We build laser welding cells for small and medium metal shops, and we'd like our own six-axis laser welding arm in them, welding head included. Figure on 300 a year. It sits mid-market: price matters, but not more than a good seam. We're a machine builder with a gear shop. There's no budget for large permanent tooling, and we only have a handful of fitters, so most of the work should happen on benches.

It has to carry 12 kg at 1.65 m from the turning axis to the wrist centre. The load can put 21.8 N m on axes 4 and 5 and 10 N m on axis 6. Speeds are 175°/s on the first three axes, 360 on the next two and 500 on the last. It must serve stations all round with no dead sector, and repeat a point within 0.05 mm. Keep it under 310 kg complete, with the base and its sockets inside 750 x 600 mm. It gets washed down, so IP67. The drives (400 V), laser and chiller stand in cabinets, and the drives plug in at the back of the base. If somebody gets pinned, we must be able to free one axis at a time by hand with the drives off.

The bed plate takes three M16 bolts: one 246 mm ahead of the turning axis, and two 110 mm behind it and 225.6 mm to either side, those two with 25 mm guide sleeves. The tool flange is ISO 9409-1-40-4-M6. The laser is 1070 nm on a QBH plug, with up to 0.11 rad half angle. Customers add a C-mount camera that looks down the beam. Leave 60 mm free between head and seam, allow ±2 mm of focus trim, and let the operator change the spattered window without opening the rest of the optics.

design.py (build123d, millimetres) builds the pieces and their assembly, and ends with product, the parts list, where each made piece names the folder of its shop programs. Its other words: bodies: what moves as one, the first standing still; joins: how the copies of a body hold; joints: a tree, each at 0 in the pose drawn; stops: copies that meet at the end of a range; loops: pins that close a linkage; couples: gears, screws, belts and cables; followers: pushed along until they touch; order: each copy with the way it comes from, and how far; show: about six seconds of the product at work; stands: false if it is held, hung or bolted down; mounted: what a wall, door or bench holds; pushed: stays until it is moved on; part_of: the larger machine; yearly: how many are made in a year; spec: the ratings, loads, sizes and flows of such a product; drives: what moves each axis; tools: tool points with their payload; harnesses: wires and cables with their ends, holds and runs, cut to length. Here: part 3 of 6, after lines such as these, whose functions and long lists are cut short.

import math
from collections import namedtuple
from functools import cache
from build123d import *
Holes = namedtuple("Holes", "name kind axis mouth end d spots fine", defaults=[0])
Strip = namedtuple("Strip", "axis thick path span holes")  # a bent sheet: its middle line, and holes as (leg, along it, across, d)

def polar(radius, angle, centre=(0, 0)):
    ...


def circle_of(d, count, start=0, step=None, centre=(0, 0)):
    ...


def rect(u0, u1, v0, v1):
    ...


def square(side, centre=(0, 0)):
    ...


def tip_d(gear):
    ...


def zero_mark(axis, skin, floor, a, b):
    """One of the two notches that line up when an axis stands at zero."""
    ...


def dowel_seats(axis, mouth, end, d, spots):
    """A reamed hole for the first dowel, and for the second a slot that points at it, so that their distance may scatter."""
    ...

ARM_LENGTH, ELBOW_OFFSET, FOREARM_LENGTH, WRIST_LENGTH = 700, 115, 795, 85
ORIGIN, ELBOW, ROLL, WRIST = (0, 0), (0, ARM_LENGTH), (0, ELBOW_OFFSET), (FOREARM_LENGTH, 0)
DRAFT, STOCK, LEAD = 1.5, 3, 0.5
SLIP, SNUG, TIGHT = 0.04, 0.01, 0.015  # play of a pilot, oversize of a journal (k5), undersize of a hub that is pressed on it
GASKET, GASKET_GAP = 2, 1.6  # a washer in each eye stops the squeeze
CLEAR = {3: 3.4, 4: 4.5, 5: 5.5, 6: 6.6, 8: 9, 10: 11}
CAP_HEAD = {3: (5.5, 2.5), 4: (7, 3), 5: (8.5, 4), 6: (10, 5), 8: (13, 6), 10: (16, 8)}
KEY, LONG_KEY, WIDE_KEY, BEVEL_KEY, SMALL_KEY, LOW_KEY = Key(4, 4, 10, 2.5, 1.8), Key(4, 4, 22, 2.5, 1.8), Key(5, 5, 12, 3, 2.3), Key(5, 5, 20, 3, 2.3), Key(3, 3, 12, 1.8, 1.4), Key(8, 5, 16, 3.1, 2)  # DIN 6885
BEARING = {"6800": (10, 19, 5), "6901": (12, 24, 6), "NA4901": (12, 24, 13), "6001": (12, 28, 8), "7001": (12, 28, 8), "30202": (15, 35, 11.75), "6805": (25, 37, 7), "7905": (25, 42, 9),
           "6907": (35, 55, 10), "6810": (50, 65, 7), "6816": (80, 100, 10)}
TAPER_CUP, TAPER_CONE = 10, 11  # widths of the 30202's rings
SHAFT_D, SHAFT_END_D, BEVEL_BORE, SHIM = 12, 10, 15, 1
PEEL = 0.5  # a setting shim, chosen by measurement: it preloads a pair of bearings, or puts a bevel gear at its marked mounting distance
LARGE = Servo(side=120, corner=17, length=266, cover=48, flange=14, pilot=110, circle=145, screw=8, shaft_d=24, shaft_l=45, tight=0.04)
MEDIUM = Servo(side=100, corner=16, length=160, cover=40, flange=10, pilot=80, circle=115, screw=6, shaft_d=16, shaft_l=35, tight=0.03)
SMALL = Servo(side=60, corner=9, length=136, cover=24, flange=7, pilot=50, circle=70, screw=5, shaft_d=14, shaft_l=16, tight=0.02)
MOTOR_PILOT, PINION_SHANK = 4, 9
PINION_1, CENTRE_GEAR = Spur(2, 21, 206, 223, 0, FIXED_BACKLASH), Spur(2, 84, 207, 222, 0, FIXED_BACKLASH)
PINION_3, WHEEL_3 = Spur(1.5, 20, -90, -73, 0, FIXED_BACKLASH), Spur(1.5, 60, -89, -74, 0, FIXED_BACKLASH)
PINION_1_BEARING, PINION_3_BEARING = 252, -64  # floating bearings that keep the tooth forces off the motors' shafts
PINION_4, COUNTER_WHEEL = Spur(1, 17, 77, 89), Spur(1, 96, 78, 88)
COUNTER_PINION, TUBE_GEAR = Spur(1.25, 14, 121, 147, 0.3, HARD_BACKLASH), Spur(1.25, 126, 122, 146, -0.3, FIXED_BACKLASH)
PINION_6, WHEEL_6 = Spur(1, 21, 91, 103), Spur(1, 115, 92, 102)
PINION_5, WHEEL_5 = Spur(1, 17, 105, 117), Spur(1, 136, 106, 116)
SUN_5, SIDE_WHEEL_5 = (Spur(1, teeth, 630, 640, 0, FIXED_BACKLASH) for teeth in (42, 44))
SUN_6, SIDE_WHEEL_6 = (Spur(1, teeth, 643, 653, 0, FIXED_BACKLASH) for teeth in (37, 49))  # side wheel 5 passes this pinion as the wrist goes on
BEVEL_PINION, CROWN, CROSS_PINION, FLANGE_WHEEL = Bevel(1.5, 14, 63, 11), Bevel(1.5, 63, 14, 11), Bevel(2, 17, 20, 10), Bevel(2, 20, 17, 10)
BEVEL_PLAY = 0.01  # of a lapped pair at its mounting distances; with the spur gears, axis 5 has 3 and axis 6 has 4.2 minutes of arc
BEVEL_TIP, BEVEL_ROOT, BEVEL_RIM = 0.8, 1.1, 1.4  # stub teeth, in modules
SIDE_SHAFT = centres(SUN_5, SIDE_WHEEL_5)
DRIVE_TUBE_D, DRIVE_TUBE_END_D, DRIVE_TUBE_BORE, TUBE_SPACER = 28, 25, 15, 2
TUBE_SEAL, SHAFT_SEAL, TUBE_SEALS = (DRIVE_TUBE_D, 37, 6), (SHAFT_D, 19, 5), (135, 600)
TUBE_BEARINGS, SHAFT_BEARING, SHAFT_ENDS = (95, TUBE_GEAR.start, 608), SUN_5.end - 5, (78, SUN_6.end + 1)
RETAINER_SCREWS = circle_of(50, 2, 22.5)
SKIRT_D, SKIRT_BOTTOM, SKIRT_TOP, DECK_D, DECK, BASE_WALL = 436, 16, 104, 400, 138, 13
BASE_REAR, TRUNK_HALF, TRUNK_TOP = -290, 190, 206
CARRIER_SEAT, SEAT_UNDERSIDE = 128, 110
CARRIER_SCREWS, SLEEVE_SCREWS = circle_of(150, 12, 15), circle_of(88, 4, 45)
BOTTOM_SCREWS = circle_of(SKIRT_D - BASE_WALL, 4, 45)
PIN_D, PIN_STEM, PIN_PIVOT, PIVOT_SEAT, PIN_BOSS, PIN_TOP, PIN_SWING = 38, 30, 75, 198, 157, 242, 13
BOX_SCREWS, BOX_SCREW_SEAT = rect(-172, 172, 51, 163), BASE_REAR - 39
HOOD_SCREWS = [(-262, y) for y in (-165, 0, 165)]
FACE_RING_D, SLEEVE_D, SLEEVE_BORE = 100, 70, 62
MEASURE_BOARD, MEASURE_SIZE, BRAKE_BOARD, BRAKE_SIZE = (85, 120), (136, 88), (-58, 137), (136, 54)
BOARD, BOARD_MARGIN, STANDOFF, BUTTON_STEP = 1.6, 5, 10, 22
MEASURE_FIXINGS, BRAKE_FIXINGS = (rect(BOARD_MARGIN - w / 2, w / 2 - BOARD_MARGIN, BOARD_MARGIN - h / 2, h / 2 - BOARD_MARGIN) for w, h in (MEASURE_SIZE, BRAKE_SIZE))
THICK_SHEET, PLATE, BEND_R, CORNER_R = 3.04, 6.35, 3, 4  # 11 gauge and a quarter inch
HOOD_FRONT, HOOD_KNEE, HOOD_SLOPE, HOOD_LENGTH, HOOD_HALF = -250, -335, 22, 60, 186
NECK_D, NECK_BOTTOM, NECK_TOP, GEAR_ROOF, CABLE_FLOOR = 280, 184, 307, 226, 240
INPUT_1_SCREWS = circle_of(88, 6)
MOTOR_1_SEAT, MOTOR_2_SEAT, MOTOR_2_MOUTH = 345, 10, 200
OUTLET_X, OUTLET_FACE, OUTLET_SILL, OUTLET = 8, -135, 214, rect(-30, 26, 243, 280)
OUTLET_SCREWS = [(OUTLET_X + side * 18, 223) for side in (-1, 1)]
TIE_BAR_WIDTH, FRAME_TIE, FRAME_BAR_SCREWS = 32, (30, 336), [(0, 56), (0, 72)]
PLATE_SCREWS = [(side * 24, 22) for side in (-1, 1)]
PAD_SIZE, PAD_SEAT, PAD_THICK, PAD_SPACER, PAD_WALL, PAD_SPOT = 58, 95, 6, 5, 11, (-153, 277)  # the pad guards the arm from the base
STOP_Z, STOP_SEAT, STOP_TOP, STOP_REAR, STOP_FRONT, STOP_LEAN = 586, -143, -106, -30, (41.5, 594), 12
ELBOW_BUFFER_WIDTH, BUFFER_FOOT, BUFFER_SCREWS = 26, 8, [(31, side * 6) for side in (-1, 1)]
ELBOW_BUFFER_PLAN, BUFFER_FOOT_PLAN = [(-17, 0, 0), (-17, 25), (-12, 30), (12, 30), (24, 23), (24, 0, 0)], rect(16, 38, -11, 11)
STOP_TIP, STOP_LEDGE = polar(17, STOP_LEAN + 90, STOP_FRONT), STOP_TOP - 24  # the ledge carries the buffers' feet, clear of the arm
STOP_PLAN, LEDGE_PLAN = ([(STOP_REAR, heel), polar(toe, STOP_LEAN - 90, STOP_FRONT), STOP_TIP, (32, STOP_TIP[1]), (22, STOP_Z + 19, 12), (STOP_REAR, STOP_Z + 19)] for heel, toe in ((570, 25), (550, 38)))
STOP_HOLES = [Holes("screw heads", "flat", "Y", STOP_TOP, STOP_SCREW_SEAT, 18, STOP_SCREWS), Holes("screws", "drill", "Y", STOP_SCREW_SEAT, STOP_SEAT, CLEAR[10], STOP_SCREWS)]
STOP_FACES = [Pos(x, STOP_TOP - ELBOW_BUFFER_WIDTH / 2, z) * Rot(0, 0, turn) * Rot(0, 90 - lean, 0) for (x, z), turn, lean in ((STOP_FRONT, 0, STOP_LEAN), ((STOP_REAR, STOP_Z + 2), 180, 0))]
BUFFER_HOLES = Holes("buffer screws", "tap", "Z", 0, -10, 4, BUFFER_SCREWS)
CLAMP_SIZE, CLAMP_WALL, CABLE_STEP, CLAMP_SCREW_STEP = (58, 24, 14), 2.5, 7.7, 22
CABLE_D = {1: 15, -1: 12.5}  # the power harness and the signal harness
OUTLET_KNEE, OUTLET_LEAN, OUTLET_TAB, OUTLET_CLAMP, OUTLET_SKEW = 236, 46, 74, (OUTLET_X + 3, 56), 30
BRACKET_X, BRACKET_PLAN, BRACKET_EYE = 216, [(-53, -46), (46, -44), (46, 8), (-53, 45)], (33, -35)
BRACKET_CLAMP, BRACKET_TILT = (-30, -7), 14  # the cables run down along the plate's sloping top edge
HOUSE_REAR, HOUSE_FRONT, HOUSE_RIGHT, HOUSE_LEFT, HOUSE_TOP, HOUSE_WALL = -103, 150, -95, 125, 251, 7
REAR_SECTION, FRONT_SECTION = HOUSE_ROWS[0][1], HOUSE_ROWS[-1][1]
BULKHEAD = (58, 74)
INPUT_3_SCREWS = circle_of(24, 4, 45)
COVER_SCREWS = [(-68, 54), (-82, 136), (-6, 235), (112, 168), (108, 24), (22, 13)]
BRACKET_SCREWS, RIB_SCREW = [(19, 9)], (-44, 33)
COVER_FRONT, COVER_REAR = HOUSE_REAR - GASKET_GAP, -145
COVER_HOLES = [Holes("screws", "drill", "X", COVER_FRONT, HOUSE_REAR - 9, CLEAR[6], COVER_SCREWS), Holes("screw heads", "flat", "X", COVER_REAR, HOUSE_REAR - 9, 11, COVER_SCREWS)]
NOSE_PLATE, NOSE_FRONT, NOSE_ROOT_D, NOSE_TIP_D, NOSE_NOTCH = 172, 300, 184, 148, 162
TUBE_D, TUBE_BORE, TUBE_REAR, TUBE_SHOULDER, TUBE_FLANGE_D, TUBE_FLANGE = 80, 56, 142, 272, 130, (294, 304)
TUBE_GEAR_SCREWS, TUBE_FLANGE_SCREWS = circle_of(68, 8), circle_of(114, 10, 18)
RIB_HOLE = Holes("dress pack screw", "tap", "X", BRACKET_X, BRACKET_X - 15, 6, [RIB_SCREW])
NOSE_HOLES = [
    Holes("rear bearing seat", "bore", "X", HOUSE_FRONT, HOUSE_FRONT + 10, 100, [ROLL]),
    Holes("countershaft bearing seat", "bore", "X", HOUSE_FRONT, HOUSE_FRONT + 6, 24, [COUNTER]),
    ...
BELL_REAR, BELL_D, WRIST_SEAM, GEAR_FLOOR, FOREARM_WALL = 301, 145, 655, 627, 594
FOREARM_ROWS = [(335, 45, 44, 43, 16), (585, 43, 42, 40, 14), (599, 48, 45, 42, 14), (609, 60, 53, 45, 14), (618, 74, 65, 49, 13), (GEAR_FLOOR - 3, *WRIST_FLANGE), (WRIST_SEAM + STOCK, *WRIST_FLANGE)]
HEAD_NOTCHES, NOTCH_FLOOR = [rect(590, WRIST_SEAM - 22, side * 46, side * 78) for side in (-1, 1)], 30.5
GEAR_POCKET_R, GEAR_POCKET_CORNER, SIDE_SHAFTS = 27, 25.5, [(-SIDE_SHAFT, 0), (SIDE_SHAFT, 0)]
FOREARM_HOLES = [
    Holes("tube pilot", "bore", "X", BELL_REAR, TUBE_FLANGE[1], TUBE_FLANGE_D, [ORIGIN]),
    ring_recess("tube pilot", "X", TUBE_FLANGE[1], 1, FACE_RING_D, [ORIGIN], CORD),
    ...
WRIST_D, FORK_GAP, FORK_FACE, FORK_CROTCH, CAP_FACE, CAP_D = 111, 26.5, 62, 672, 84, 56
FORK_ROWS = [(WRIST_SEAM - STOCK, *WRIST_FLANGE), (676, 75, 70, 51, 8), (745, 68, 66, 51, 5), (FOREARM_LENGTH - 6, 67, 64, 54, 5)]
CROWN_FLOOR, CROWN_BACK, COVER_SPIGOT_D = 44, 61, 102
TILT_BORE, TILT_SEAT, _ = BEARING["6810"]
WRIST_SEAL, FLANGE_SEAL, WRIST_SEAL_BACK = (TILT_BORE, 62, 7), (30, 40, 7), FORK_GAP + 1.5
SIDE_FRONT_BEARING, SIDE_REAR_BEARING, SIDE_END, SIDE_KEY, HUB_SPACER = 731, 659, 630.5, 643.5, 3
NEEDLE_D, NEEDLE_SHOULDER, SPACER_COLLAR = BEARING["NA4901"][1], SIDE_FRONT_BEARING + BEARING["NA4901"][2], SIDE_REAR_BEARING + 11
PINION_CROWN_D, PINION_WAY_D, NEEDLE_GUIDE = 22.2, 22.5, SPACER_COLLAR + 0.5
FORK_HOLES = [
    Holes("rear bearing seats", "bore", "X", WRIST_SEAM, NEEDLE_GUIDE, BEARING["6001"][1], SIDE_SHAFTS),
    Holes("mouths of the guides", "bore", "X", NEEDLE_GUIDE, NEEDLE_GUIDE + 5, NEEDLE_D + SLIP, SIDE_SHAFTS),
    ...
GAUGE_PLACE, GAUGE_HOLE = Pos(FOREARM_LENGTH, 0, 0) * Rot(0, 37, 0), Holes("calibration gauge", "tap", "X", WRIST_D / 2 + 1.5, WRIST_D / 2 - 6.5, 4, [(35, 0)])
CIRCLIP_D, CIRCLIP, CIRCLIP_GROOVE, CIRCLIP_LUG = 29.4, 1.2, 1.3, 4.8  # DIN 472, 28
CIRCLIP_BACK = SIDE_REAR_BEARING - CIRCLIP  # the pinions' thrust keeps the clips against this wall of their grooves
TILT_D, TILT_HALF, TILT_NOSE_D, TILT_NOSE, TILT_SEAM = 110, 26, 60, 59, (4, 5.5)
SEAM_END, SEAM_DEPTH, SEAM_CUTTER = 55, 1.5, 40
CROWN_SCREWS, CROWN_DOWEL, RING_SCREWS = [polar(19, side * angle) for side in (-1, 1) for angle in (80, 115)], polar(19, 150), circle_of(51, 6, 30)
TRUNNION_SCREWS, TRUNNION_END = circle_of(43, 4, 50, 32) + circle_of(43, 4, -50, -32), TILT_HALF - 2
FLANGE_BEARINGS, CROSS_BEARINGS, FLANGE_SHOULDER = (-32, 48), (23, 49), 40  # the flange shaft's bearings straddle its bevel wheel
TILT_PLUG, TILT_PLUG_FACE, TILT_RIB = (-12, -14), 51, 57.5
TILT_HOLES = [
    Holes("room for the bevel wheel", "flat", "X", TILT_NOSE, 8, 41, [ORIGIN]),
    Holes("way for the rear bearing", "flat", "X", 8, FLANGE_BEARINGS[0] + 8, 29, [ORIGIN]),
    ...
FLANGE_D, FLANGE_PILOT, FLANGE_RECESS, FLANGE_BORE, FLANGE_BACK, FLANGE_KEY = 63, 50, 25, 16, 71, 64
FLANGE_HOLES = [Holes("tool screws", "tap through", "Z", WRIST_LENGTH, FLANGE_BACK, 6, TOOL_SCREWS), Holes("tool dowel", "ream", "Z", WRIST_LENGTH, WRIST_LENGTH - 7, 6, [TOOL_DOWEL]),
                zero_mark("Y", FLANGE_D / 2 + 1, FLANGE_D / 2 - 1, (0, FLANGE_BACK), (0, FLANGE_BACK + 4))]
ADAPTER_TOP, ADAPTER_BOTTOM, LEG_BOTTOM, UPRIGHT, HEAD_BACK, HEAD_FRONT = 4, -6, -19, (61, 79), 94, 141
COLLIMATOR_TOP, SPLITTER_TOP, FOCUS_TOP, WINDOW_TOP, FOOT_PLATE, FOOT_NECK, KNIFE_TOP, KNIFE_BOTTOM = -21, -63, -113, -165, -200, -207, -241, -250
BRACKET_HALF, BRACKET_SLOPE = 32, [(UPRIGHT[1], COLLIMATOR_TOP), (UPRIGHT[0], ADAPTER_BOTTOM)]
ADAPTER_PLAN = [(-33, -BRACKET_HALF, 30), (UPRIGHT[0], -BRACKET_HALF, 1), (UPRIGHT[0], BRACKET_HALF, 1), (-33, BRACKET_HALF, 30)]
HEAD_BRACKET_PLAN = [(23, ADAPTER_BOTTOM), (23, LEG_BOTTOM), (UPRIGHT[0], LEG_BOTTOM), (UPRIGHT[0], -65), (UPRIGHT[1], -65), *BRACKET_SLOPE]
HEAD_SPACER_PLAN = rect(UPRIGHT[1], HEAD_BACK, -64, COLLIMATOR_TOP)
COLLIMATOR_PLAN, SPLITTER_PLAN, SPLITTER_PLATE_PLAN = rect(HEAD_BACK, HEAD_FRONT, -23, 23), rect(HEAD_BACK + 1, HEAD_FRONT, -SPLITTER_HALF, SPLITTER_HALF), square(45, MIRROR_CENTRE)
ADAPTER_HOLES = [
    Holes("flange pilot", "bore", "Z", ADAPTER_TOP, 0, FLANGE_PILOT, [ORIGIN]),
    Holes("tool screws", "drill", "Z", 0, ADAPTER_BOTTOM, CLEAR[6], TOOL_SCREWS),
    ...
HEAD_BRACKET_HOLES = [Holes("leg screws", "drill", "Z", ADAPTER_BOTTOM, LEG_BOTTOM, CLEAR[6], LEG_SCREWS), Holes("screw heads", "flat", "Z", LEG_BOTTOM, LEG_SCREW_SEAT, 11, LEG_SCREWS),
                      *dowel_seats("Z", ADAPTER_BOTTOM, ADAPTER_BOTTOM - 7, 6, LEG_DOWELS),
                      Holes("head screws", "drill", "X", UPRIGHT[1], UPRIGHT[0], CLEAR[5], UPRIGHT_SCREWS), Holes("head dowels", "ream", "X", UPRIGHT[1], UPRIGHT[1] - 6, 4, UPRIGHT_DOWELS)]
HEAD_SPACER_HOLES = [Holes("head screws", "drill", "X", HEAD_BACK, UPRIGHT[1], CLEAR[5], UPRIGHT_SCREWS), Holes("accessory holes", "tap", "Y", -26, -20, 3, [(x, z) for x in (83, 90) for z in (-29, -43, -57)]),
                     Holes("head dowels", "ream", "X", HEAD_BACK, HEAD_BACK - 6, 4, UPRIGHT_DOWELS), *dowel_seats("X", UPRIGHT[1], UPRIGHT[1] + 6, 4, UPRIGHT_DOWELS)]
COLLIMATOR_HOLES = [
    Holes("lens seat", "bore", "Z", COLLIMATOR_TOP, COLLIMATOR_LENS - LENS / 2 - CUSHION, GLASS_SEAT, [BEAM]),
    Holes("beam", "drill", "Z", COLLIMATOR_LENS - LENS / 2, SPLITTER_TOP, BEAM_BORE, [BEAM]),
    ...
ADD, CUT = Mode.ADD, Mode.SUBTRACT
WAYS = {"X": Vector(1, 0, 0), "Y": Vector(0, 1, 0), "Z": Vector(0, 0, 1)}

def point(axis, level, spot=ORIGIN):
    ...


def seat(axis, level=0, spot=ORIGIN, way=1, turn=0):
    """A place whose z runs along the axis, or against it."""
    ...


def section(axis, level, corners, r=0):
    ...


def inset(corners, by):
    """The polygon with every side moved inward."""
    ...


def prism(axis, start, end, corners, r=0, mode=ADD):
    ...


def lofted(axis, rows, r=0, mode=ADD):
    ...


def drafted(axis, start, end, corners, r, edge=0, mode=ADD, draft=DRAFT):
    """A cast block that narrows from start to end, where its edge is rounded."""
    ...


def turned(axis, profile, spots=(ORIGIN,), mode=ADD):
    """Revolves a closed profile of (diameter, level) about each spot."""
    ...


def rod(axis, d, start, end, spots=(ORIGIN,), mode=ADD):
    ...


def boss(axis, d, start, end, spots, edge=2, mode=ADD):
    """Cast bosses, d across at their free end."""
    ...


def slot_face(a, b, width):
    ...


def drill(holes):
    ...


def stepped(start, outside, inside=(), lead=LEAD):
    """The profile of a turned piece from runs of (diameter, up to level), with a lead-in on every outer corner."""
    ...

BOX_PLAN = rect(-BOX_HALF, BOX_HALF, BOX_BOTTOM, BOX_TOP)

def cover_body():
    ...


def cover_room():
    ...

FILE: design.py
def make_rear_cover():
    with BuildPart() as part:
        add(cover_body())
        add(cover_room(), mode=CUT)
        prism("X", COVER_FRONT, COVER_FRONT + 10, square(600), mode=CUT)
        drill(COVER_HOLES)
    return part.part


NOSE_PLAN = FRONT_SECTION[1:]
NOSE_NOTCHES = [[(-110, 163), (-72, 164), (-50, 193), (-50, 265), (-110, 265)], rect(-16, 16, 218, 270), rect(97, 150, 178, 210), rect(-120, -56, 20, 70)]


@cache
def nose_body():
    with BuildPart() as part:
        drafted("X", HOUSE_FRONT - STOCK, NOSE_PLATE, NOSE_PLAN, 12, 6)
        for notch in NOSE_NOTCHES:
            drafted("X", NOSE_PLATE + 2, NOSE_NOTCH, notch, 8, mode=CUT, draft=8)
        blend = [(NOSE_ROOT_D + 18, NOSE_PLATE - 12), (NOSE_ROOT_D + 16, NOSE_PLATE - 0.5), (NOSE_ROOT_D, NOSE_PLATE + 2, 12)]
        turned("X", [(0, NOSE_PLATE - 12), *blend, (166, 215, 120), (NOSE_TIP_D, NOSE_FRONT + STOCK), (0, NOSE_FRONT + STOCK)], [ROLL])
        drafted("X", HOUSE_FRONT - STOCK, NOSE_FRONT + 10, inset(NOSE_PLAN, 0.1), 12, mode=Mode.INTERSECT)
        turned("X", [(0, NOSE_PLATE - 8), (15, NOSE_PLATE - 8), (12.5, BRACKET_X), (0, BRACKET_X)], BRACKET_SCREWS)
        lofted("X", [(NOSE_PLATE - 4, rect(-58, -30, 25, 62)), (BRACKET_X, rect(-52, -36, 26.5, 58))], 4)
    return part.part


@cache
def nose_room():
    with BuildPart() as part:
        turned("X", [(0, HOUSE_FRONT - STOCK), (93, HOUSE_FRONT - STOCK), (93, 166), (160, 168, 8), (148, 215, 60), (140, 250, 8), (93, 256), (93, 276), (104, 278), (104, 289), (126, 291), (126, NOSE_FRONT + STOCK), (0, NOSE_FRONT + STOCK)], [ROLL])
    return part.part


def make_nose():
    with BuildPart() as part:
        add(nose_body())
        add(nose_room(), mode=CUT)
        prism("X", HOUSE_FRONT - 10, HOUSE_FRONT, square(600), mode=CUT)
        prism("X", NOSE_FRONT, NOSE_FRONT + 10, square(600), mode=CUT)
        drill([*NOSE_HOLES, RIB_HOLE])
    return part.part


def tube_section(row):
    _, middle, half, high, corner = row
    side = [(half - corner, -high), (half, corner - high), (middle, 0, 0), (half, high - corner), (half - corner, high)]
    return side + [(-y, *rest) for y, *rest in side[::-1]]


def end_draft(x, way):
    """Drafts the stock on an end face that stands across the parting."""
    prism("Y", -90, 90, [(x + way * 1.4, -80), (x + way * STOCK, 0), (x + way * 1.4, 80), (x + way * 9, 80), (x + way * 9, -80)], mode=CUT)


@cache
def forearm_body():
    with BuildPart() as part:
        turned("X", [(0, BELL_REAR - STOCK), (BELL_D, BELL_REAR - STOCK), (BELL_D - 7, 345, 26), (74, 372, 20), (60, 395), (0, 395)])
        lofted("X", [(row[0], tube_section(row)) for row in FOREARM_ROWS], 10)
        boss("Z", 16, -66, -BELL_D / 2 - 2, [(BELL_REAR + 24, 0)], 3)
        end_draft(BELL_REAR, -1)
        end_draft(WRIST_SEAM, 1)
    return part.part


@cache
def forearm_room():
    with BuildPart() as part:
        turned("X", [(0, BELL_REAR - STOCK), (98, BELL_REAR - STOCK), (98, 328, 3), (122, 332, 3), (118, 343, 6), (60, 366), (0, 366)])
        lofted("X", [(row[0], inset(tube_section(row), 7)) for row in (FOREARM_ROWS[0], (FOREARM_WALL, *FOREARM_ROWS[1][1:]))], 6)
    return part.part


GEAR_POCKET = rect(-SIDE_SHAFT - GEAR_POCKET_R, SIDE_SHAFT + GEAR_POCKET_R, -GEAR_POCKET_R, GEAR_POCKET_R)


def make_forearm():
    with BuildPart() as part:
        add(forearm_body())
        add(forearm_room(), mode=CUT)
        prism("X", BELL_REAR - 10, BELL_REAR, square(200), mode=CUT)
        prism("X", WRIST_SEAM, WRIST_SEAM + 10, square(200), mode=CUT)
        prism("X", GEAR_FLOOR, WRIST_SEAM, GEAR_POCKET, GEAR_POCKET_CORNER, CUT)
        for notch in HEAD_NOTCHES:
            for side in (-1, 1):
                prism("Z", side * NOTCH_FLOOR, side * 60, notch, 3.5, CUT)
        drill(FOREARM_HOLES)
    return part.part


FORK_SLOT = rect(FORK_CROTCH, 880, -FORK_GAP, FORK_GAP)


def ridge(rows, side):
    """The rib that runs along a fork leg to its cap; rows of x, crest, half height."""
    return lofted("X", [(x, [(side * 63, -half), (side * crest, -half / 4), (side * (crest + 0.3), 0), (side * crest, half / 4), (side * 63, half)]) for x, crest, half in rows])


@cache
def fork_body():
    with BuildPart() as part:
        lofted("X", [(row[0], tube_section(row)) for row in FORK_ROWS], 8)
        turned("Y", [(0, -FORK_FACE - 8), (WRIST_D, -FORK_FACE - 2.5), (WRIST_D, FORK_FACE + 2.5), (0, FORK_FACE + 8)], [WRIST])
        for side in (-1, 1):
            ridge([(668, 74, 5), (745, 79, 17)], side)
            tip = FOREARM_LENGTH + WRIST_D / 2
            lofted("Y", [(side * y, [(tip - 2, -half), (tip + high - 0.3, -half / 2), (tip + high, 0), (tip + high - 0.3, half / 2), (tip - 2, half)]) for y, half, high in ((42, 3, 0.6), (FORK_FACE - 1, 5, 3))])
        add(GAUGE_PLACE * turned("X", [(0, WRIST_D / 2 - 2), (22, WRIST_D / 2 - 2), (9, GAUGE_HOLE.mouth), (0, GAUGE_HOLE.mouth)], GAUGE_HOLE.spots, Mode.PRIVATE))
        lofted("Z", [(z, inset(FORK_SLOT, stock)) for z, stock in ((-60, 1), (0, 2.5), (60, 1))], 10, CUT)
        end_draft(WRIST_SEAM, -1)
    return part.part


def make_wrist_fork():
    with BuildPart() as part:
        add(fork_body())
        prism("X", WRIST_SEAM - 10, WRIST_SEAM, square(200), mode=CUT)
        prism("Z", -60, 60, FORK_SLOT, 10, CUT)
        for side in (-1, 1):
            rod("Y", WRIST_D + 1, side * FORK_FACE, side * 90, [WRIST], CUT)
        drill(FORK_HOLES)
        rod("X", CIRCLIP_D, CIRCLIP_BACK, CIRCLIP_BACK + CIRCLIP_GROOVE, SIDE_SHAFTS, CUT)
        with Locations(GAUGE_PLACE):
            drill([GAUGE_HOLE])
    return part.part


@cache
def side_cover_body():
    with BuildPart() as part:
        turned("Z", [(0, FORK_FACE - 9), (WRIST_D + 4, FORK_FACE - 9), (WRIST_D + 3, FORK_FACE + 3), (104, FORK_FACE + 6, 3), (80, FORK_FACE + 7, 4), (64, CAP_FACE - 1, 2), (0, CAP_FACE - 1)])
        for tip, crest, half in ((-55, 79, 13), (52, 70, 5)):
            lofted("X", [(x, [(-w, FORK_FACE + 2), (w, FORK_FACE + 2), (w / 3, top), (-w / 3, top)]) for x, top, w in ((tip, crest, half + 2), (math.copysign(29, tip), CAP_FACE - 3, half + 4))])
    return part.part


SIDE_COVER_INSIDE = [(97.5, FORK_FACE - 6), (97.5, FORK_FACE + 1), (68, FORK_FACE + 1), (50, CAP_FACE - 7), (50, CAP_FACE)]
COVER_PRESS, CAP_PRESS = 0.1, 0.08
SIDE_COVER_RIM = [(COVER_SPIGOT_D - 1, FORK_FACE - 6), (COVER_SPIGOT_D + COVER_PRESS, FORK_FACE - 5), (COVER_SPIGOT_D + COVER_PRESS, FORK_FACE), (WRIST_D, FORK_FACE), (WRIST_D, CAP_FACE)]


def make_wrist_cover():
    with BuildPart() as part:
        add(side_cover_body())
        turned("Z", [(0, 40), (130, 40), (130, CAP_FACE), *SIDE_COVER_RIM[::-1], *SIDE_COVER_INSIDE, (0, CAP_FACE)], mode=CUT)
    return part.part

@cache
def tilt_body():
    with BuildPart() as part:
        side = TILT_HALF + 2
        turned("Y", [(0, -side), (TILT_D - 1.5, -side), (TILT_D, 0), (TILT_D - 1.5, side), (0, side)])
        relief = revolve(section("Z", 0, [(50.5, -side - 1), (52, -6, 3), (57, 0.5), (57, -side - 1)]), Axis.Y, 30, mode=Mode.PRIVATE)
        add([Rot(0, -angle, 0) * relief for angle in (84, 150)], mode=CUT)
        drafted("Y", 0, -side, rect(-3.5, 3.5, 48, TILT_RIB), 1)
        turned("X", [(0, 30), (TILT_NOSE_D + 12, 30), (TILT_NOSE_D, TILT_NOSE - 3), (TILT_NOSE_D, TILT_NOSE + 2), (0, TILT_NOSE + 4)])
        prism("Y", -side, side, square(200), mode=Mode.INTERSECT)
    return part.part


def make_tilt_housing():
    with BuildPart() as part:
        add(tilt_body())
        for side in (-1, 1):
            prism("Y", side * TILT_HALF, side * 40, square(200), mode=CUT)
        prism("X", TILT_NOSE, TILT_NOSE + 10, square(200), mode=CUT)
        revolve(Rot(0, SEAM_END, 0) * section("Z", 0, rect(TILT_D / 2 - SEAM_DEPTH, TILT_D / 2 + 1, *TILT_SEAM)), Axis.Y, 360 - 2 * SEAM_END, mode=CUT)
        rod("Y", SEAM_CUTTER, *TILT_SEAM, [polar((TILT_D + SEAM_CUTTER) / 2 - SEAM_DEPTH + 0.01, side * SEAM_END) for side in (-1, 1)], CUT)
        drill(TILT_HOLES)
    return part.part


# ======== Turned pieces and gears; each lies along z at its level in its link
def lathe_piece(profile, holes=()):
    with BuildPart() as part:
        turned("Z", profile)
        drill(holes)
    return part.part


def gap_side(module, teeth, shift, root, tip, backlash):
    """Points on one flank of an involute gap that lies on the x axis, from the root outward."""
    pitch, angle = module * teeth / 2, math.radians(20)
    base, involute = pitch * math.cos(angle), lambda a: math.tan(a) - a
    half = (math.pi / 2 - 2 * shift * math.tan(angle) + backlash) / teeth - involute(angle)
    low, high = pitch + module * (shift - root), pitch + module * (shift + tip)
    start = max(low, base)
    radii = [low] * (low < base) + [start, 0.6 * start + 0.4 * high, high]
    return [polar(r, math.degrees(half + involute(math.acos(min(base / r, 1))))) for r in radii]


def gap_face(side):
    other = [(x, -y) for x, y in side]
    edges = [Edge.make_line(side[0], other[0]), Edge.make_line(side[-1], other[-1])]
    for flank in (side, other):
        edges += [Edge.make_three_point_arc(*flank[-3:])] + [Edge.make_line(*flank[:2])] * (len(flank) > 3)
    return Face(Wire(edges))


def spur_teeth(gear):
    """Cuts the gaps; a tooth stays on +x."""
    gap = extrude(Pos(0, 0, gear.start) * gap_face(gap_side(gear.module, gear.teeth, gear.shift, 1.25, 1.4, gear.backlash)), gear.end - gear.start, dir=(0, 0, 1), mode=Mode.PRIVATE)
    with PolarLocations(0, gear.teeth, 180 / gear.teeth):
        add(gap, mode=CUT)


def keyway(bore, start, end, key=KEY):
    prism("Z", start, end, rect(0, bore / 2 + key.in_hub, -key.width / 2, key.width / 2), mode=CUT)


def key_floor(d, level, key=KEY):
    return seat("X", d / 2 - key.in_shaft, (0, level), turn=90)


def keyseat(d, level, key=KEY):
    extrude(key_floor(d, level, key) * key_face(key), key.width, dir=(1, 0, 0), mode=CUT)


def key_face(key):
    half = (key.length - key.width) / 2
    return slot_face((-half, 0), (half, 0), key.width)


# A wheel's teeth, turned blank, keyed bore, holes and key
Wheel = namedtuple("Wheel", "gear profile keyed holes key", defaults=[0, (), KEY])


def hubbed(gear, start, end, hub, bore, key, holes=()):
    outside = [(hub, gear.start)] * (start < gear.start) + [(tip_d(gear), gear.end)] + [(hub, end)] * (end > gear.end)
    return Wheel(gear, stepped(start, outside, [(bore - TIGHT, end)], 0.3), bore, holes, key)


def stub_pinion(gear):
    """A pinion whose shank is chilled and pressed into a motor's bored shaft, which is backed at its far end."""
    return Wheel(gear, stepped(BULKHEAD[0], [(PINION_SHANK + SMALL.tight, BULKHEAD[0] + SMALL.shaft_l), (13, gear.start), (tip_d(gear), gear.end)], lead=0.3))


def socket_pinion(gear, journal, level, end, motor, shaft_end, web):
    """A pinion that runs in a bearing at the level; its long hub is shrunk onto a motor's shaft, and secured by a screw from inside."""
    head, hole, bore = CAP_HEAD[motor.screw][0] + 2, CLEAR[motor.screw], motor.shaft_d - motor.tight
    outside = [(tip_d(gear), gear.end), (min(journal + 3, gear.module * (gear.teeth - 2.5) - 0.1), level), (journal + SNUG, level + 11), (journal - 0.4, end)]
    inside = [(motor.shaft_d + 1, end), (bore, end - LEAD), (bore, shaft_end), (hole, shaft_end), (hole, shaft_end - web), (head, shaft_end - web), (head, gear.start)]
    return Wheel(gear, [p for p in stepped(gear.start, outside) if p[0]] + inside)


def lightening(gear):
    return [Holes("lightening holes", "drill", "Z", gear.end, gear.start, 25, circle_of(80, 6, 30))]


SHAFT_1_END = MOTOR_1_SEAT - LARGE.shaft_l
WHEELS = {
    "pinion_1": socket_pinion(PINION_1, 35, PINION_1_BEARING, MOTOR_1_SEAT - 10, LARGE, SHAFT_1_END, 16),
    "centre_gear": Wheel(CENTRE_GEAR, stepped(CENTRE_GEAR.start, [(tip_d(CENTRE_GEAR), CENTRE_GEAR.end)], [(98, CENTRE_GEAR.start + 3), (75, CENTRE_GEAR.end)]), 0,
                         [Holes("screw heads", "flat", "Z", CENTRE_GEAR.end, CENTRE_GEAR.end - 5, 9.5, INPUT_1_SCREWS), Holes("screws", "drill", "Z", CENTRE_GEAR.end - 5, CENTRE_GEAR.start + 3, CLEAR[5], INPUT_1_SCREWS)]),
    "pinion_3": socket_pinion(PINION_3, 25, PINION_3_BEARING, -8, MEDIUM, -MEDIUM.shaft_l, 10),
    "wheel_3": Wheel(WHEEL_3, stepped(WHEEL_3.start, [(tip_d(WHEEL_3), WHEEL_3.end)], [(34, WHEEL_3.start + 3), (12, WHEEL_3.end)]), 0, [Holes("screws", "drill", "Z", WHEEL_3.end, WHEEL_3.start + 3, CLEAR[5], INPUT_3_SCREWS)]),
    "pinion_4": stub_pinion(PINION_4),
    "pinion_5": stub_pinion(PINION_5),
    "pinion_6": stub_pinion(PINION_6),
    "counter_wheel": hubbed(COUNTER_WHEEL, BULKHEAD[1] + SHIM, COUNTER_WHEEL.end, 22, SHAFT_D, KEY),
    "tube_gear": Wheel(TUBE_GEAR, stepped(TUBE_GEAR.start, [(tip_d(TUBE_GEAR), TUBE_GEAR.end), (87, HOUSE_FRONT - PEEL)], [(37, TUBE_GEAR.start + 7), (32, TUBE_SEALS[0]), (TUBE_SEAL[1], TUBE_REAR), (TUBE_D, HOUSE_FRONT - PEEL)]), 0,
                       [Holes("screw heads", "flat", "Z", TUBE_GEAR.start, TUBE_GEAR.start + 8, 9.5, TUBE_GEAR_SCREWS), Holes("screws", "drill", "Z", TUBE_GEAR.start + 8, TUBE_REAR, CLEAR[5], TUBE_GEAR_SCREWS),
                        Holes("bearing retainers", "tap", "Z", TUBE_GEAR.start, TUBE_GEAR.start + 8, 4, RETAINER_SCREWS)]),
    "wheel_5": hubbed(WHEEL_5, WHEEL_6.end + TUBE_SPACER, TUBE_GEAR.start - TUBE_SPACER, 36, DRIVE_TUBE_END_D, LOW_KEY, lightening(WHEEL_5)),
    "wheel_6": Wheel(WHEEL_6, stepped(SHAFT_ENDS[0], [(20, WHEEL_6.start - 3), (46, WHEEL_6.start), (tip_d(WHEEL_6), WHEEL_6.end)],
                                      [(SHAFT_END_D - TIGHT, TUBE_BEARINGS[0] - 1), (33, TUBE_BEARINGS[0]), (37, WHEEL_6.end)], 0.3), SHAFT_END_D, lightening(WHEEL_6), SMALL_KEY),
    "centre_pinion_5": hubbed(SUN_5, TUBE_BEARINGS[2] + 7 + TUBE_SPACER, SUN_5.end, 36, DRIVE_TUBE_END_D, LOW_KEY),
    "centre_pinion_6": hubbed(SUN_6, SUN_5.end + SHIM, SHAFT_ENDS[1], 20, SHAFT_END_D, SMALL_KEY),
    "side_wheel_5": hubbed(SIDE_WHEEL_5, SIDE_WHEEL_5.start, SIDE_REAR_BEARING - HUB_SPACER, 21, SHAFT_D, LONG_KEY),
    "side_wheel_6": hubbed(SIDE_WHEEL_6, SIDE_WHEEL_5.start, SIDE_REAR_BEARING - HUB_SPACER, 21, SHAFT_D, LONG_KEY),
}


def wheel(name):
    gear, profile, keyed, holes, key = WHEELS[name]
    with BuildPart() as part:
        turned("Z", profile)
        drill(holes)
        if keyed:
            keyway(keyed, gear.start - 30, gear.end + 30, key)
        spur_teeth(gear)
    return part.part


def make_pinion_1():
    return wheel("pinion_1")


def make_centre_gear():
    return wheel("centre_gear")


def make_pinion_3():
    return wheel("pinion_3")


def make_wheel_3():
    return wheel("wheel_3")


def make_pinion_4():
    return wheel("pinion_4")


def make_pinion_5():
    return wheel("pinion_5")


def make_pinion_6():
    return wheel("pinion_6")


def make_counter_wheel():
    return wheel("counter_wheel")


def make_tube_gear():
    return wheel("tube_gear")


def make_wheel_5():
    return wheel("wheel_5")


def make_wheel_6():
    return wheel("wheel_6")


def make_centre_pinion_5():
    return wheel("centre_pinion_5")


def make_centre_pinion_6():
    return wheel("centre_pinion_6")


def make_side_wheel_5():
    return wheel("side_wheel_5")


def make_side_wheel_6():
    return wheel("side_wheel_6")


JOURNAL, TILT_JOURNAL, FLANGE_JOURNAL, TILT_COLLAR_D, TUBE_WAIST = SHAFT_D + SNUG, TILT_BORE + SNUG, FLANGE_BORE + SNUG + TIGHT, 55, TUBE_D - 0.2
BONDED_JOURNAL = SHAFT_D - 0.02  # no anvil reaches the countershaft's bearing in the nose, so that journal slides in, with retaining compound
COUNTER_KEY, TUBE_KEYS, SHAFT_KEYS, CROSS_KEY, FLANGE_WHEEL_KEY = 81.5, (112, 626), (86, 647.3), 60, 29
COUNTERSHAFT = stepped(BULKHEAD[1] - 6, [(JOURNAL, COUNTER_WHEEL.end), (14.5, COUNTER_PINION.start), (tip_d(COUNTER_PINION), COUNTER_PINION.end), (14.5, HOUSE_FRONT), (BONDED_JOURNAL, HOUSE_FRONT + 6)], lead=0.3)
DRIVE_TUBE = stepped(TUBE_BEARINGS[0], [(DRIVE_TUBE_END_D + SNUG, TUBE_BEARINGS[1] + 7), (DRIVE_TUBE_D, TUBE_BEARINGS[2]), (DRIVE_TUBE_END_D + SNUG, SUN_5.end)],
                     [(SHAFT_SEAL[1], TUBE_BEARINGS[0] + 6), (DRIVE_TUBE_BORE, SHAFT_BEARING - 0.3), (BEARING["6800"][1], SUN_5.end)], 0.3)
DRIVE_SHAFT = stepped(SHAFT_ENDS[0], [(SHAFT_END_D + SNUG, TUBE_BEARINGS[0] - 1), (SHAFT_D, SHAFT_BEARING), (SHAFT_END_D + SNUG, SHAFT_ENDS[1])], lead=0.3)
ROLL_TUBE = stepped(TUBE_REAR, [(TUBE_D - SNUG, HOUSE_FRONT - 1), (TUBE_D + SNUG, HOUSE_FRONT + 11), (TUBE_WAIST, TUBE_SHOULDER - 11), (TUBE_D + SNUG, TUBE_SHOULDER),
                                (90, TUBE_FLANGE[0]), (TUBE_FLANGE_D - 2 * SLIP, TUBE_FLANGE[1])], [(TUBE_BORE, TUBE_FLANGE[1])])
ROLL_TUBE_HOLES = [Holes("gear screws", "tap", "Z", TUBE_REAR, TUBE_REAR + 10, 5, TUBE_GEAR_SCREWS), Holes("forearm screws", "drill", "Z", TUBE_FLANGE[1], TUBE_FLANGE[0], CLEAR[6], TUBE_FLANGE_SCREWS)]


def make_countershaft():
    with BuildPart() as part:
        turned("Z", COUNTERSHAFT)
        keyseat(SHAFT_D, COUNTER_KEY)
        spur_teeth(COUNTER_PINION)
    return part.part


def make_drive_tube():
    with BuildPart() as part:
        turned("Z", DRIVE_TUBE)
        for level in TUBE_KEYS:
            keyseat(DRIVE_TUBE_END_D, level, LOW_KEY)
    return part.part


def make_drive_shaft():
    with BuildPart() as part:
        turned("Z", DRIVE_SHAFT)
        for level in SHAFT_KEYS:
            keyseat(SHAFT_END_D, level, SMALL_KEY)
    return part.part


def make_roll_tube():
    return lathe_piece(ROLL_TUBE, ROLL_TUBE_HOLES)


# Bevel gears are bought as generated, case-hardened and lapped pairs. Each has the apex of its cones at the origin
def cone_point(gear, height, inward=0):
    """(diameter, level) of a point so many modules above the pitch cone, and so far in from the heel."""
    length = math.hypot(gear.teeth, gear.mate)
    size = gear.module * (1 - inward / (gear.module * length / 2))
    return (size * (gear.teeth + 2 * height * gear.mate / length), size * (gear.mate / 2 - height * gear.teeth / length))


def heel_gap(gear):
    """The gap on +x, as it lies on the back cone."""
    length = math.hypot(gear.teeth, gear.mate)
    back_cone = Plane((0, 0, gear.module * length**2 / gear.mate / 2), x_dir=(gear.mate, 0, -gear.teeth), z_dir=(gear.teeth, 0, gear.mate))
    return back_cone * gap_face(gap_side(gear.module, gear.teeth * length / gear.mate, 0, BEVEL_ROOT, BEVEL_TIP + 0.3, BEVEL_PLAY / 2 / gear.module))


def bevel_rim(gear):
    """From under the toe, over the tips, to under the heel."""
    return [cone_point(gear, *p) for p in ((-BEVEL_RIM, gear.width), (BEVEL_TIP, gear.width), (BEVEL_TIP, LEAD), (BEVEL_TIP - 0.3, 0), (-BEVEL_RIM, 0))]


def bevel_teeth(gear):
    toe = cone_point(gear, 0, gear.width + 0.1)[0] / cone_point(gear, 0)[0]
    gap = loft([heel_gap(gear).scale(size, about=(0, 0, 0)) for size in (toe, 1.02)], ruled=True, mode=Mode.PRIVATE)
    with PolarLocations(0, gear.teeth, 180 / gear.teeth):
        add(gap, mode=CUT)


def outer_run(start, steps):
    return [p for p in stepped(start, steps, lead=0.3) if p[0]][2:]


def shaft_pinion(gear, neck, shoulder, journal, end):
    rim = bevel_rim(gear)
    return [(0, rim[0][1]), *rim, (neck, rim[-1][1]), *outer_run(0, [(neck, shoulder), (journal, end)]), (0, end)]


SIDE_LEVELS = [FOREARM_LENGTH - x for x in (NEEDLE_SHOULDER, SIDE_KEY, SIDE_END)]
CROSS_HUB, FLANGE_HUB, CROWN_HUB, BEVEL_JOURNAL, BEVEL_HUB_D = 71, FLANGE_BEARINGS[1] + BEARING["7905"][2], CROWN_BACK + 2, BEVEL_BORE + SNUG, 28
PINION_SHAFT = shaft_pinion(BEVEL_PINION, 15, SIDE_LEVELS[0], JOURNAL, SIDE_LEVELS[2])
CROSS_SHAFT = shaft_pinion(CROSS_PINION, 21, CROSS_BEARINGS[0] - PEEL, BEVEL_JOURNAL, CROSS_HUB - 0.5)
PINION_SHAFT_HOLES, CROSS_SHAFT_HOLES = ([Holes("end screw", "tap", "Z", end, end - 2 * d, d, [ORIGIN])] for end, d in ((SIDE_LEVELS[2], 4), (CROSS_HUB - 0.5, 6)))
FLANGE_SHAFT = stepped(FLANGE_BEARINGS[0], [(JOURNAL, FLANGE_BEARINGS[0] + 8), (BEVEL_BORE - 0.3, 11), (BEVEL_JOURNAL, FLANGE_SHOULDER), (29, FLANGE_BEARINGS[1]), (25 + SNUG, FLANGE_HUB - 0.3), (FLANGE_JOURNAL, FLANGE_BACK + 0.5)], lead=0.3)
FLANGE_SHAFT_HOLES = [Holes("centre screw", "tap", "Z", FLANGE_BACK + 0.5, FLANGE_BACK - 12, 6, [ORIGIN])]
CROWN_RIM, FLANGE_RIM, PRESSED_BORE = bevel_rim(CROWN)[:4], bevel_rim(FLANGE_WHEEL), BEVEL_BORE - TIGHT
CROWN_WEB, CROWN_REAR, CROWN_TOP, CROWN_PILOT = CROWN_RIM[0][1], CROWN_BACK - SIDE_SHAFT, CROWN_HUB - SIDE_SHAFT, 20
CROWN_SEAT = 50  # of wheel 5 on its shim
CROWN_FACE, CROWN_BOSS = CROWN_SEAT - SIDE_SHAFT, CROSS_BEARINGS[1] + PEEL - SIDE_SHAFT
CROWN_BODY = [*CROWN_RIM, (CROWN_RIM[-1][0], CROWN_REAR, LEAD)]
BEVEL_WHEEL_5 = [(0, CROWN_FACE - 4), (CROWN_PILOT - SNUG, CROWN_FACE - 4, LEAD), (CROWN_PILOT - SNUG, CROWN_FACE), (TILT_COLLAR_D, CROWN_FACE), (TILT_COLLAR_D, CROWN_WEB), *CROWN_BODY,
                 (TILT_COLLAR_D, CROWN_REAR), (TILT_COLLAR_D, CROWN_TOP, LEAD), (0, CROWN_TOP)]
BEVEL_WHEEL_6 = [(PRESSED_BORE, CROWN_BOSS, LEAD), (BEVEL_HUB_D, CROWN_BOSS), (BEVEL_HUB_D, CROWN_WEB), *CROWN_BODY, (BEVEL_HUB_D, CROWN_REAR), (BEVEL_HUB_D, CROSS_HUB - SIDE_SHAFT, LEAD), (PRESSED_BORE, CROSS_HUB - SIDE_SHAFT)]
PULLER_HOLES = [Holes("puller", "tap through", "Z", CROWN_REAR, CROWN_WEB, 6, circle_of(44, 2, 90))]  # a bar on two M6 screws draws wheel 6 off against the cross shaft's end
FLANGE_BEVEL = [(PRESSED_BORE, FLANGE_RIM[0][1]), *FLANGE_RIM, (BEVEL_HUB_D, FLANGE_RIM[-1][1]), (BEVEL_HUB_D, FLANGE_SHOULDER - PEEL, LEAD), (PRESSED_BORE, FLANGE_SHOULDER - PEEL, LEAD)]


def make_pinion_shaft():
    with BuildPart() as part:
        turned("Z", PINION_SHAFT)
        rod("Z", PINION_CROWN_D, 0, FOREARM_LENGTH, mode=Mode.INTERSECT)
        keyseat(SHAFT_D, SIDE_LEVELS[1], LONG_KEY)
        drill(PINION_SHAFT_HOLES)
        bevel_teeth(BEVEL_PINION)
    return part.part


def make_cross_shaft():
    with BuildPart() as part:
        turned("Z", CROSS_SHAFT)
        keyseat(BEVEL_BORE, CROSS_KEY, BEVEL_KEY)
        drill(CROSS_SHAFT_HOLES)
        bevel_teeth(CROSS_PINION)
    return part.part


def make_flange_shaft():
    with BuildPart() as part:
        turned("Z", FLANGE_SHAFT)
        keyseat(BEVEL_BORE, FLANGE_WHEEL_KEY, BEVEL_KEY)
        keyseat(FLANGE_BORE, FLANGE_KEY, WIDE_KEY)
        drill(FLANGE_SHAFT_HOLES)
    return part.part


def make_flange_bevel():
    with BuildPart() as part:
        turned("Z", FLANGE_BEVEL)
        keyway(BEVEL_BORE, FLANGE_WHEEL_KEY - BEVEL_KEY.length / 2 - 1, FLANGE_SHOULDER, BEVEL_KEY)
        bevel_teeth(FLANGE_WHEEL)
    return part.part


def make_bevel_wheel_5():
    with BuildPart() as part:
        turned("Z", BEVEL_WHEEL_5)
        drill(BEVEL_WHEEL_5_HOLES)
        bevel_teeth(CROWN)
    return part.part


def make_bevel_wheel_6():
    with BuildPart() as part:
        turned("Z", BEVEL_WHEEL_6)
        keyway(BEVEL_BORE, 0, CROSS_HUB, BEVEL_KEY)
        drill(PULLER_HOLES)
        bevel_teeth(CROWN)
    return part.part


TRUNNION_COLLAR, CUP_SEATS = CROWN_FLOOR + 4, (CROSS_BEARINGS[0] + BEARING["30202"][2], CROSS_BEARINGS[1] - BEARING["30202"][2])
TRUNNION = stepped(TRUNNION_END, [(TILT_JOURNAL, CROWN_FLOOR + PEEL), (TILT_COLLAR_D, TRUNNION_COLLAR)], [(35, CUP_SEATS[0]), (29, CUP_SEATS[1]), (35, TRUNNION_COLLAR)])
TRUNNION_HOLES = [Holes("screws", "drill", "Z", TRUNNION_COLLAR, TRUNNION_END, CLEAR[3], TRUNNION_SCREWS)]
WHEEL_TRUNNION = stepped(TRUNNION_END, [(TILT_JOURNAL, CROWN_FLOOR + PEEL), (TILT_COLLAR_D, CROWN_SEAT - PEEL)], [(CROWN_PILOT, CROWN_SEAT - PEEL)])
WHEEL_TRUNNION_HOLES = [Holes("screws", "drill", "Z", CROWN_SEAT - PEEL, TRUNNION_END, CLEAR[6], CROWN_SCREWS), Holes("dowel", "ream", "Z", CROWN_SEAT - PEEL, TRUNNION_END - 1, 6, [CROWN_DOWEL])]
BEVEL_WHEEL_5_HOLES = [Holes("screws", "drill", "Z", CROWN_FACE, CROWN_TOP, CLEAR[6], CROWN_SCREWS), dowel_seats("Z", CROWN_FACE, CROWN_TOP + 1, 6, [ORIGIN, CROWN_DOWEL])[1]]  # its pilot centres it, and the dowel drives it by a slot
PINION_SPACER = stepped(SIDE_REAR_BEARING + 8 + PEEL, [(15.5, SIDE_FRONT_BEARING)], [(12.2, SIDE_FRONT_BEARING)], 0.3)
OUTER_SPACER = stepped(SIDE_REAR_BEARING + 8, [(BEARING["6001"][1] - 0.2, SPACER_COLLAR), (NEEDLE_D - 0.2, SIDE_FRONT_BEARING)], [(NEEDLE_D, SIDE_REAR_BEARING + 9), (20, SIDE_FRONT_BEARING)], 0.3)
INNER_SPACER = stepped(CROSS_BEARINGS[0] + TAPER_CONE, [(20, CROSS_BEARINGS[1] - TAPER_CONE - PEEL)], [(15.2, CROSS_BEARINGS[1] - TAPER_CONE - PEEL)], 0.3)  # between the cross shaft's cones
RING_FRONT, RING_SEAT, FLANGE_SEAL_BACK = FLANGE_BACK - 1, TILT_NOSE + 8, FLANGE_BACK - 1.5
SEAL_RING = stepped(FLANGE_HUB + PEEL, [(42 - SLIP, TILT_NOSE), (TILT_NOSE_D, RING_FRONT)], [(37, FLANGE_SEAL_BACK - FLANGE_SEAL[2]), (FLANGE_SEAL[1], RING_FRONT)], 0.3)
SEAL_RING_HOLES = [Holes("screw heads", "flat", "Z", RING_FRONT, RING_SEAT, 6, RING_SCREWS), Holes("screws", "drill", "Z", RING_SEAT, TILT_NOSE, CLEAR[3], RING_SCREWS),
                   zero_mark("Y", TILT_NOSE_D / 2 + 1, TILT_NOSE_D / 2 - 1, (0, RING_FRONT), (0, RING_FRONT - 4))]
TOOL_FLANGE = stepped(FLANGE_HUB, [(FLANGE_SEAL[0], FLANGE_BACK), (FLANGE_D, WRIST_LENGTH - 5), (FLANGE_PILOT - SLIP, WRIST_LENGTH)], [(FLANGE_BORE, FLANGE_BACK + 1), (FLANGE_RECESS, WRIST_LENGTH)], 0.8)
WRIST_CAP = stepped(CAP_FACE - 7, [(50 + CAP_PRESS, CAP_FACE - 1), (CAP_D, CAP_FACE + 0.5)])
STOP_PIN = stepped(PIN_PIVOT - 16, [(PIN_STEM, PIN_BOSS + 8), (PIN_D, PIN_TOP)], lead=1)
STOP_PIN_HOLES = [Holes("pivot", "drill", "X", PIN_STEM / 2, -PIN_STEM / 2, 10.2, [(0, PIN_PIVOT)])]
CABLE_SLEEVE = stepped(SEAT_UNDERSIDE - 8, [(100, SEAT_UNDERSIDE), (SLEEVE_D - SLIP, CABLE_FLOOR)], [(SLEEVE_BORE, CABLE_FLOOR)], 1.2)
CABLE_SLEEVE_HOLES = [Holes("screws", "drill", "Z", SEAT_UNDERSIDE - 8, SEAT_UNDERSIDE, CLEAR[5], SLEEVE_SCREWS)]


def make_trunnion():
    return lathe_piece(TRUNNION, TRUNNION_HOLES)


def make_wheel_trunnion():
    return lathe_piece(WHEEL_TRUNNION, WHEEL_TRUNNION_HOLES)


def make_pinion_spacer():
    return lathe_piece(PINION_SPACER)


def make_outer_spacer():
    return lathe_piece(OUTER_SPACER)


def make_inner_spacer():
    return lathe_piece(INNER_SPACER)


def make_seal_ring():
    with BuildPart() as part:
        turned("Z", SEAL_RING)
        prism("X", -TILT_HALF, TILT_HALF, square(200), mode=Mode.INTERSECT)  # flats that pass between the fork's legs
        drill(SEAL_RING_HOLES)
    return part.part


def make_tool_flange():
    with BuildPart() as part:
        turned("Z", TOOL_FLANGE)
        keyway(FLANGE_BORE, FLANGE_HUB, FLANGE_BACK + 2, WIDE_KEY)
        drill(FLANGE_HOLES)
    return part.part


def make_wrist_cap():
    return lathe_piece(WRIST_CAP)


def make_stop_pin():
    return lathe_piece(STOP_PIN, STOP_PIN_HOLES)


def make_cable_sleeve():
    return lathe_piece(CABLE_SLEEVE, CABLE_SLEEVE_HOLES)


# ======== Sheet pieces, pads, clamps and boards
HOOD_Z, OUTLET_Y, OUTLET_FOOT = TRUNK_TOP + THICK_SHEET / 2, OUTLET_FACE - THICK_SHEET / 2, OUTLET_SILL + 1
HOOD = Strip("Y", THICK_SHEET, [(HOOD_FRONT, HOOD_Z), (HOOD_KNEE, HOOD_Z), polar(HOOD_LENGTH, 180 + HOOD_SLOPE, (HOOD_KNEE, HOOD_Z))], (-HOOD_HALF, HOOD_HALF), [(0, HOOD_FRONT - x, y, CLEAR[6]) for x, y in HOOD_SCREWS])
OUTLET_BRACKET = Strip("X", THICK_SHEET, [(OUTLET_Y, OUTLET_FOOT), (OUTLET_Y, OUTLET_KNEE), polar(OUTLET_TAB, 90 + OUTLET_LEAN, (OUTLET_Y, OUTLET_KNEE))], (OUTLET_X - 29, OUTLET_X + 29),
                       [(0, z - OUTLET_FOOT, x, CLEAR[6]) for x, z in OUTLET_SCREWS] + [(1, along, x, CLEAR[5]) for x, along in circle_of(2 * CLAMP_SCREW_STEP, 2, -OUTLET_SKEW, centre=OUTLET_CLAMP)])
FRAME_BAR_Z, BAR_SPAN = NECK_TOP + THICK_SHEET / 2, (-TIE_BAR_WIDTH / 2, TIE_BAR_WIDTH / 2)
FRAME_TIE_BAR = Strip("X", THICK_SHEET, [(80, FRAME_BAR_Z), (FRAME_TIE[0], FRAME_BAR_Z), (FRAME_TIE[0], FRAME_TIE[1] + 12)], BAR_SPAN, [(0, 80 - y, x, CLEAR[5]) for x, y in FRAME_BAR_SCREWS])


def leg_place(strip, leg, along, across):
    """A place in the middle of the sheet: x across the strip, z square to the leg."""
    a, b = (point(strip.axis, across, p) for p in strip.path[leg:leg + 2])
    way = (b - a).normalized()
    return Plane(a + way * along, x_dir=WAYS[strip.axis], z_dir=WAYS[strip.axis].cross(way)).location


def bent(strip):
    a, knee, b = (Vector(p) for p in strip.path)
    hand = math.copysign(1, (knee - a).cross(b - knee).Z)
    m, n = (Vector(0, 0, hand).cross(leg).normalized() * strip.thick / 2 for leg in (knee - a, b - knee))
    mitre = (m + n) / (1 + m.normalized().dot(n.normalized()))
    corners = [(a + m, 0), (knee + mitre, BEND_R), (b + n, 0), (b - n, 0), (knee - mitre, BEND_R + strip.thick), (a - m, 0)]
    with BuildPart() as part:
        prism(strip.axis, *strip.span, [(p.X, p.Y, r) for p, r in corners])
        fillet(part.edges().filter_by(GeomType.LINE).filter_by(lambda edge: abs(edge.length - strip.thick) < 0.001), CORNER_R)
        for *place, d in strip.holes:
            with Locations(leg_place(strip, *place)):
                Cylinder(d / 2, 2 * strip.thick, mode=CUT)
    return part.part


def make_hood():
    return bent(HOOD)


def make_outlet_bracket():
    return bent(OUTLET_BRACKET)


def make_cable_bracket():
    with BuildPart() as part:
        prism("X", BRACKET_X, BRACKET_X + THICK_SHEET, BRACKET_PLAN, CORNER_R)
        rod("X", CLEAR[6], BRACKET_X, BRACKET_X + THICK_SHEET, [*BRACKET_SCREWS, RIB_SCREW, BRACKET_EYE], CUT)
        rod("X", CLEAR[5], BRACKET_X, BRACKET_X + THICK_SHEET, circle_of(2 * CLAMP_SCREW_STEP, 2, 90 - BRACKET_TILT, centre=BRACKET_CLAMP), CUT)
    return part.part


def make_frame_tie_bar():
    return bent(FRAME_TIE_BAR)


def make_bottom_plate():
    with BuildPart() as part:
        rod("Z", SKIRT_D - 2, SKIRT_BOTTOM - THICK_SHEET, SKIRT_BOTTOM)
        rod("Z", CLEAR[5], SKIRT_BOTTOM - THICK_SHEET, SKIRT_BOTTOM, BOTTOM_SCREWS, CUT)
        rod("Z", 8, SKIRT_BOTTOM - THICK_SHEET, SKIRT_BOTTOM, mode=CUT)  # drain
    return part.part


CLAMP_SCREWS = [(side * CLAMP_SCREW_STEP, 0) for side in (-1, 1)]


def make_clamp_plate():
    with BuildPart() as part:
        prism("Z", 0, PLATE, rect(-34, 34, -14, 33), CORNER_R)
        rod("Z", CLEAR[6], 0, PLATE, PLATE_SCREWS, CUT)
        rod("Z", 5, 0, PLATE, CLAMP_SCREWS, CUT)
    return part.part


def clamp_body():
    length, width, height = CLAMP_SIZE
    return drafted("Z", 0, -height, rect(-length / 2, length / 2, -width / 2, width / 2), 2.5, 1, Mode.PRIVATE, draft=3)  # the mould shuts off on its sides


def make_clamp_half():
    length, width, height = CLAMP_SIZE
    end = length / 2 - CLAMP_WALL
    pocket = [(17, 1), (17, 5.2), (end, 5.2), (end, width / 2 - CLAMP_WALL)]
    with BuildPart() as part:
        add(clamp_body())
        for side in (-1, 1):
            drafted("Z", 0, CLAMP_WALL - height, [(x, side * y) for x, y in pocket + [(-x, y) for x, y in pocket[::-1]]], 1, mode=CUT)
        for side, d in CABLE_D.items():
            turned("Y", [(0, -width / 2), (d + 0.6, -width / 2), (d, 1 - width / 2), (d, width / 2 - 1), (d + 0.6, width / 2), (0, width / 2)], [(side * CABLE_STEP, 0)], CUT)
        turned("Z", [(0, -height), (CLEAR[5], -height), (CLEAR[5] + 0.4, 0), (0, 0)], CLAMP_SCREWS, CUT)
    return part.part


def make_shoulder_damper():
    with BuildPart() as part:
        prism("Z", 0, PAD_THICK, square(PAD_SIZE), 7)
        rod("Z", FLAT_RINGS["Pad spacer"].d + 0.5, 0, PAD_THICK, mode=CUT)
    return part.part


def make_elbow_stop():
    with BuildPart() as part:
        prism("Y", STOP_SEAT, STOP_LEDGE, STOP_PLAN, 2)
        prism("Y", STOP_LEDGE, STOP_TOP, LEDGE_PLAN, 2)
        drill(STOP_HOLES)
        with Locations(STOP_FACES):
            drill([BUFFER_HOLES])
    return part.part

def make_elbow_buffer():
    with BuildPart() as part:
        prism("Y", -ELBOW_BUFFER_WIDTH / 2, ELBOW_BUFFER_WIDTH / 2, ELBOW_BUFFER_PLAN, 1.5)
        prism("Z", 0, BUFFER_FOOT, BUFFER_FOOT_PLAN, 4)
        rod("Z", FLAT_RINGS["Buffer spacer"].d, 0, BUFFER_FOOT, BUFFER_SCREWS, CUT)
    return part.part


def gasket(level, plan, width, screws, eye):
    with BuildPart() as part:
        prism("X", level - GASKET, level, inset(plan, 0.5), 12)
        prism("X", level - GASKET, level, inset(plan, width), 6, CUT)
        rod("X", eye, level - GASKET, level, screws)
        rod("X", FLAT_RINGS["Washer M6"].d, level - GASKET, level, screws, CUT)
    return part.part


def make_box_gasket():
    return gasket(BASE_REAR, BOX_PLAN, 9, BOX_SCREWS, 22)


def make_cover_gasket():
    return gasket(HOUSE_REAR, REAR_SECTION[1:], 10, COVER_SCREWS, 20)


def board(size, fixings):
    with BuildPart() as part:
        prism("Z", 0, BOARD, rect(-size[0] / 2, size[0] / 2, -size[1] / 2, size[1] / 2))
        rod("Z", 3.2, 0, BOARD, fixings, CUT)
    return part.part


def make_measurement_board():
    return board(MEASURE_SIZE, MEASURE_FIXINGS)


def make_brake_board():
    return board(BRAKE_SIZE, BRAKE_FIXINGS)


# ======== Welding head
def block(axis, start, end, plan, holes, r=2):
    with BuildPart() as part:
        prism(axis, start, end, plan, r)
        drill(holes)
    return part.part


def make_head_adapter():
    return block("Z", ADAPTER_BOTTOM, ADAPTER_TOP, ADAPTER_PLAN, ADAPTER_HOLES)


def make_head_bracket():
    return block("Y", -BRACKET_HALF, BRACKET_HALF, HEAD_BRACKET_PLAN, HEAD_BRACKET_HOLES, 0)


def make_head_spacer():
    return block("Y", -26, 26, HEAD_SPACER_PLAN, HEAD_SPACER_HOLES, 1)


def make_collimator_block():
    return block("Z", SPLITTER_TOP, COLLIMATOR_TOP, COLLIMATOR_PLAN, COLLIMATOR_HOLES)
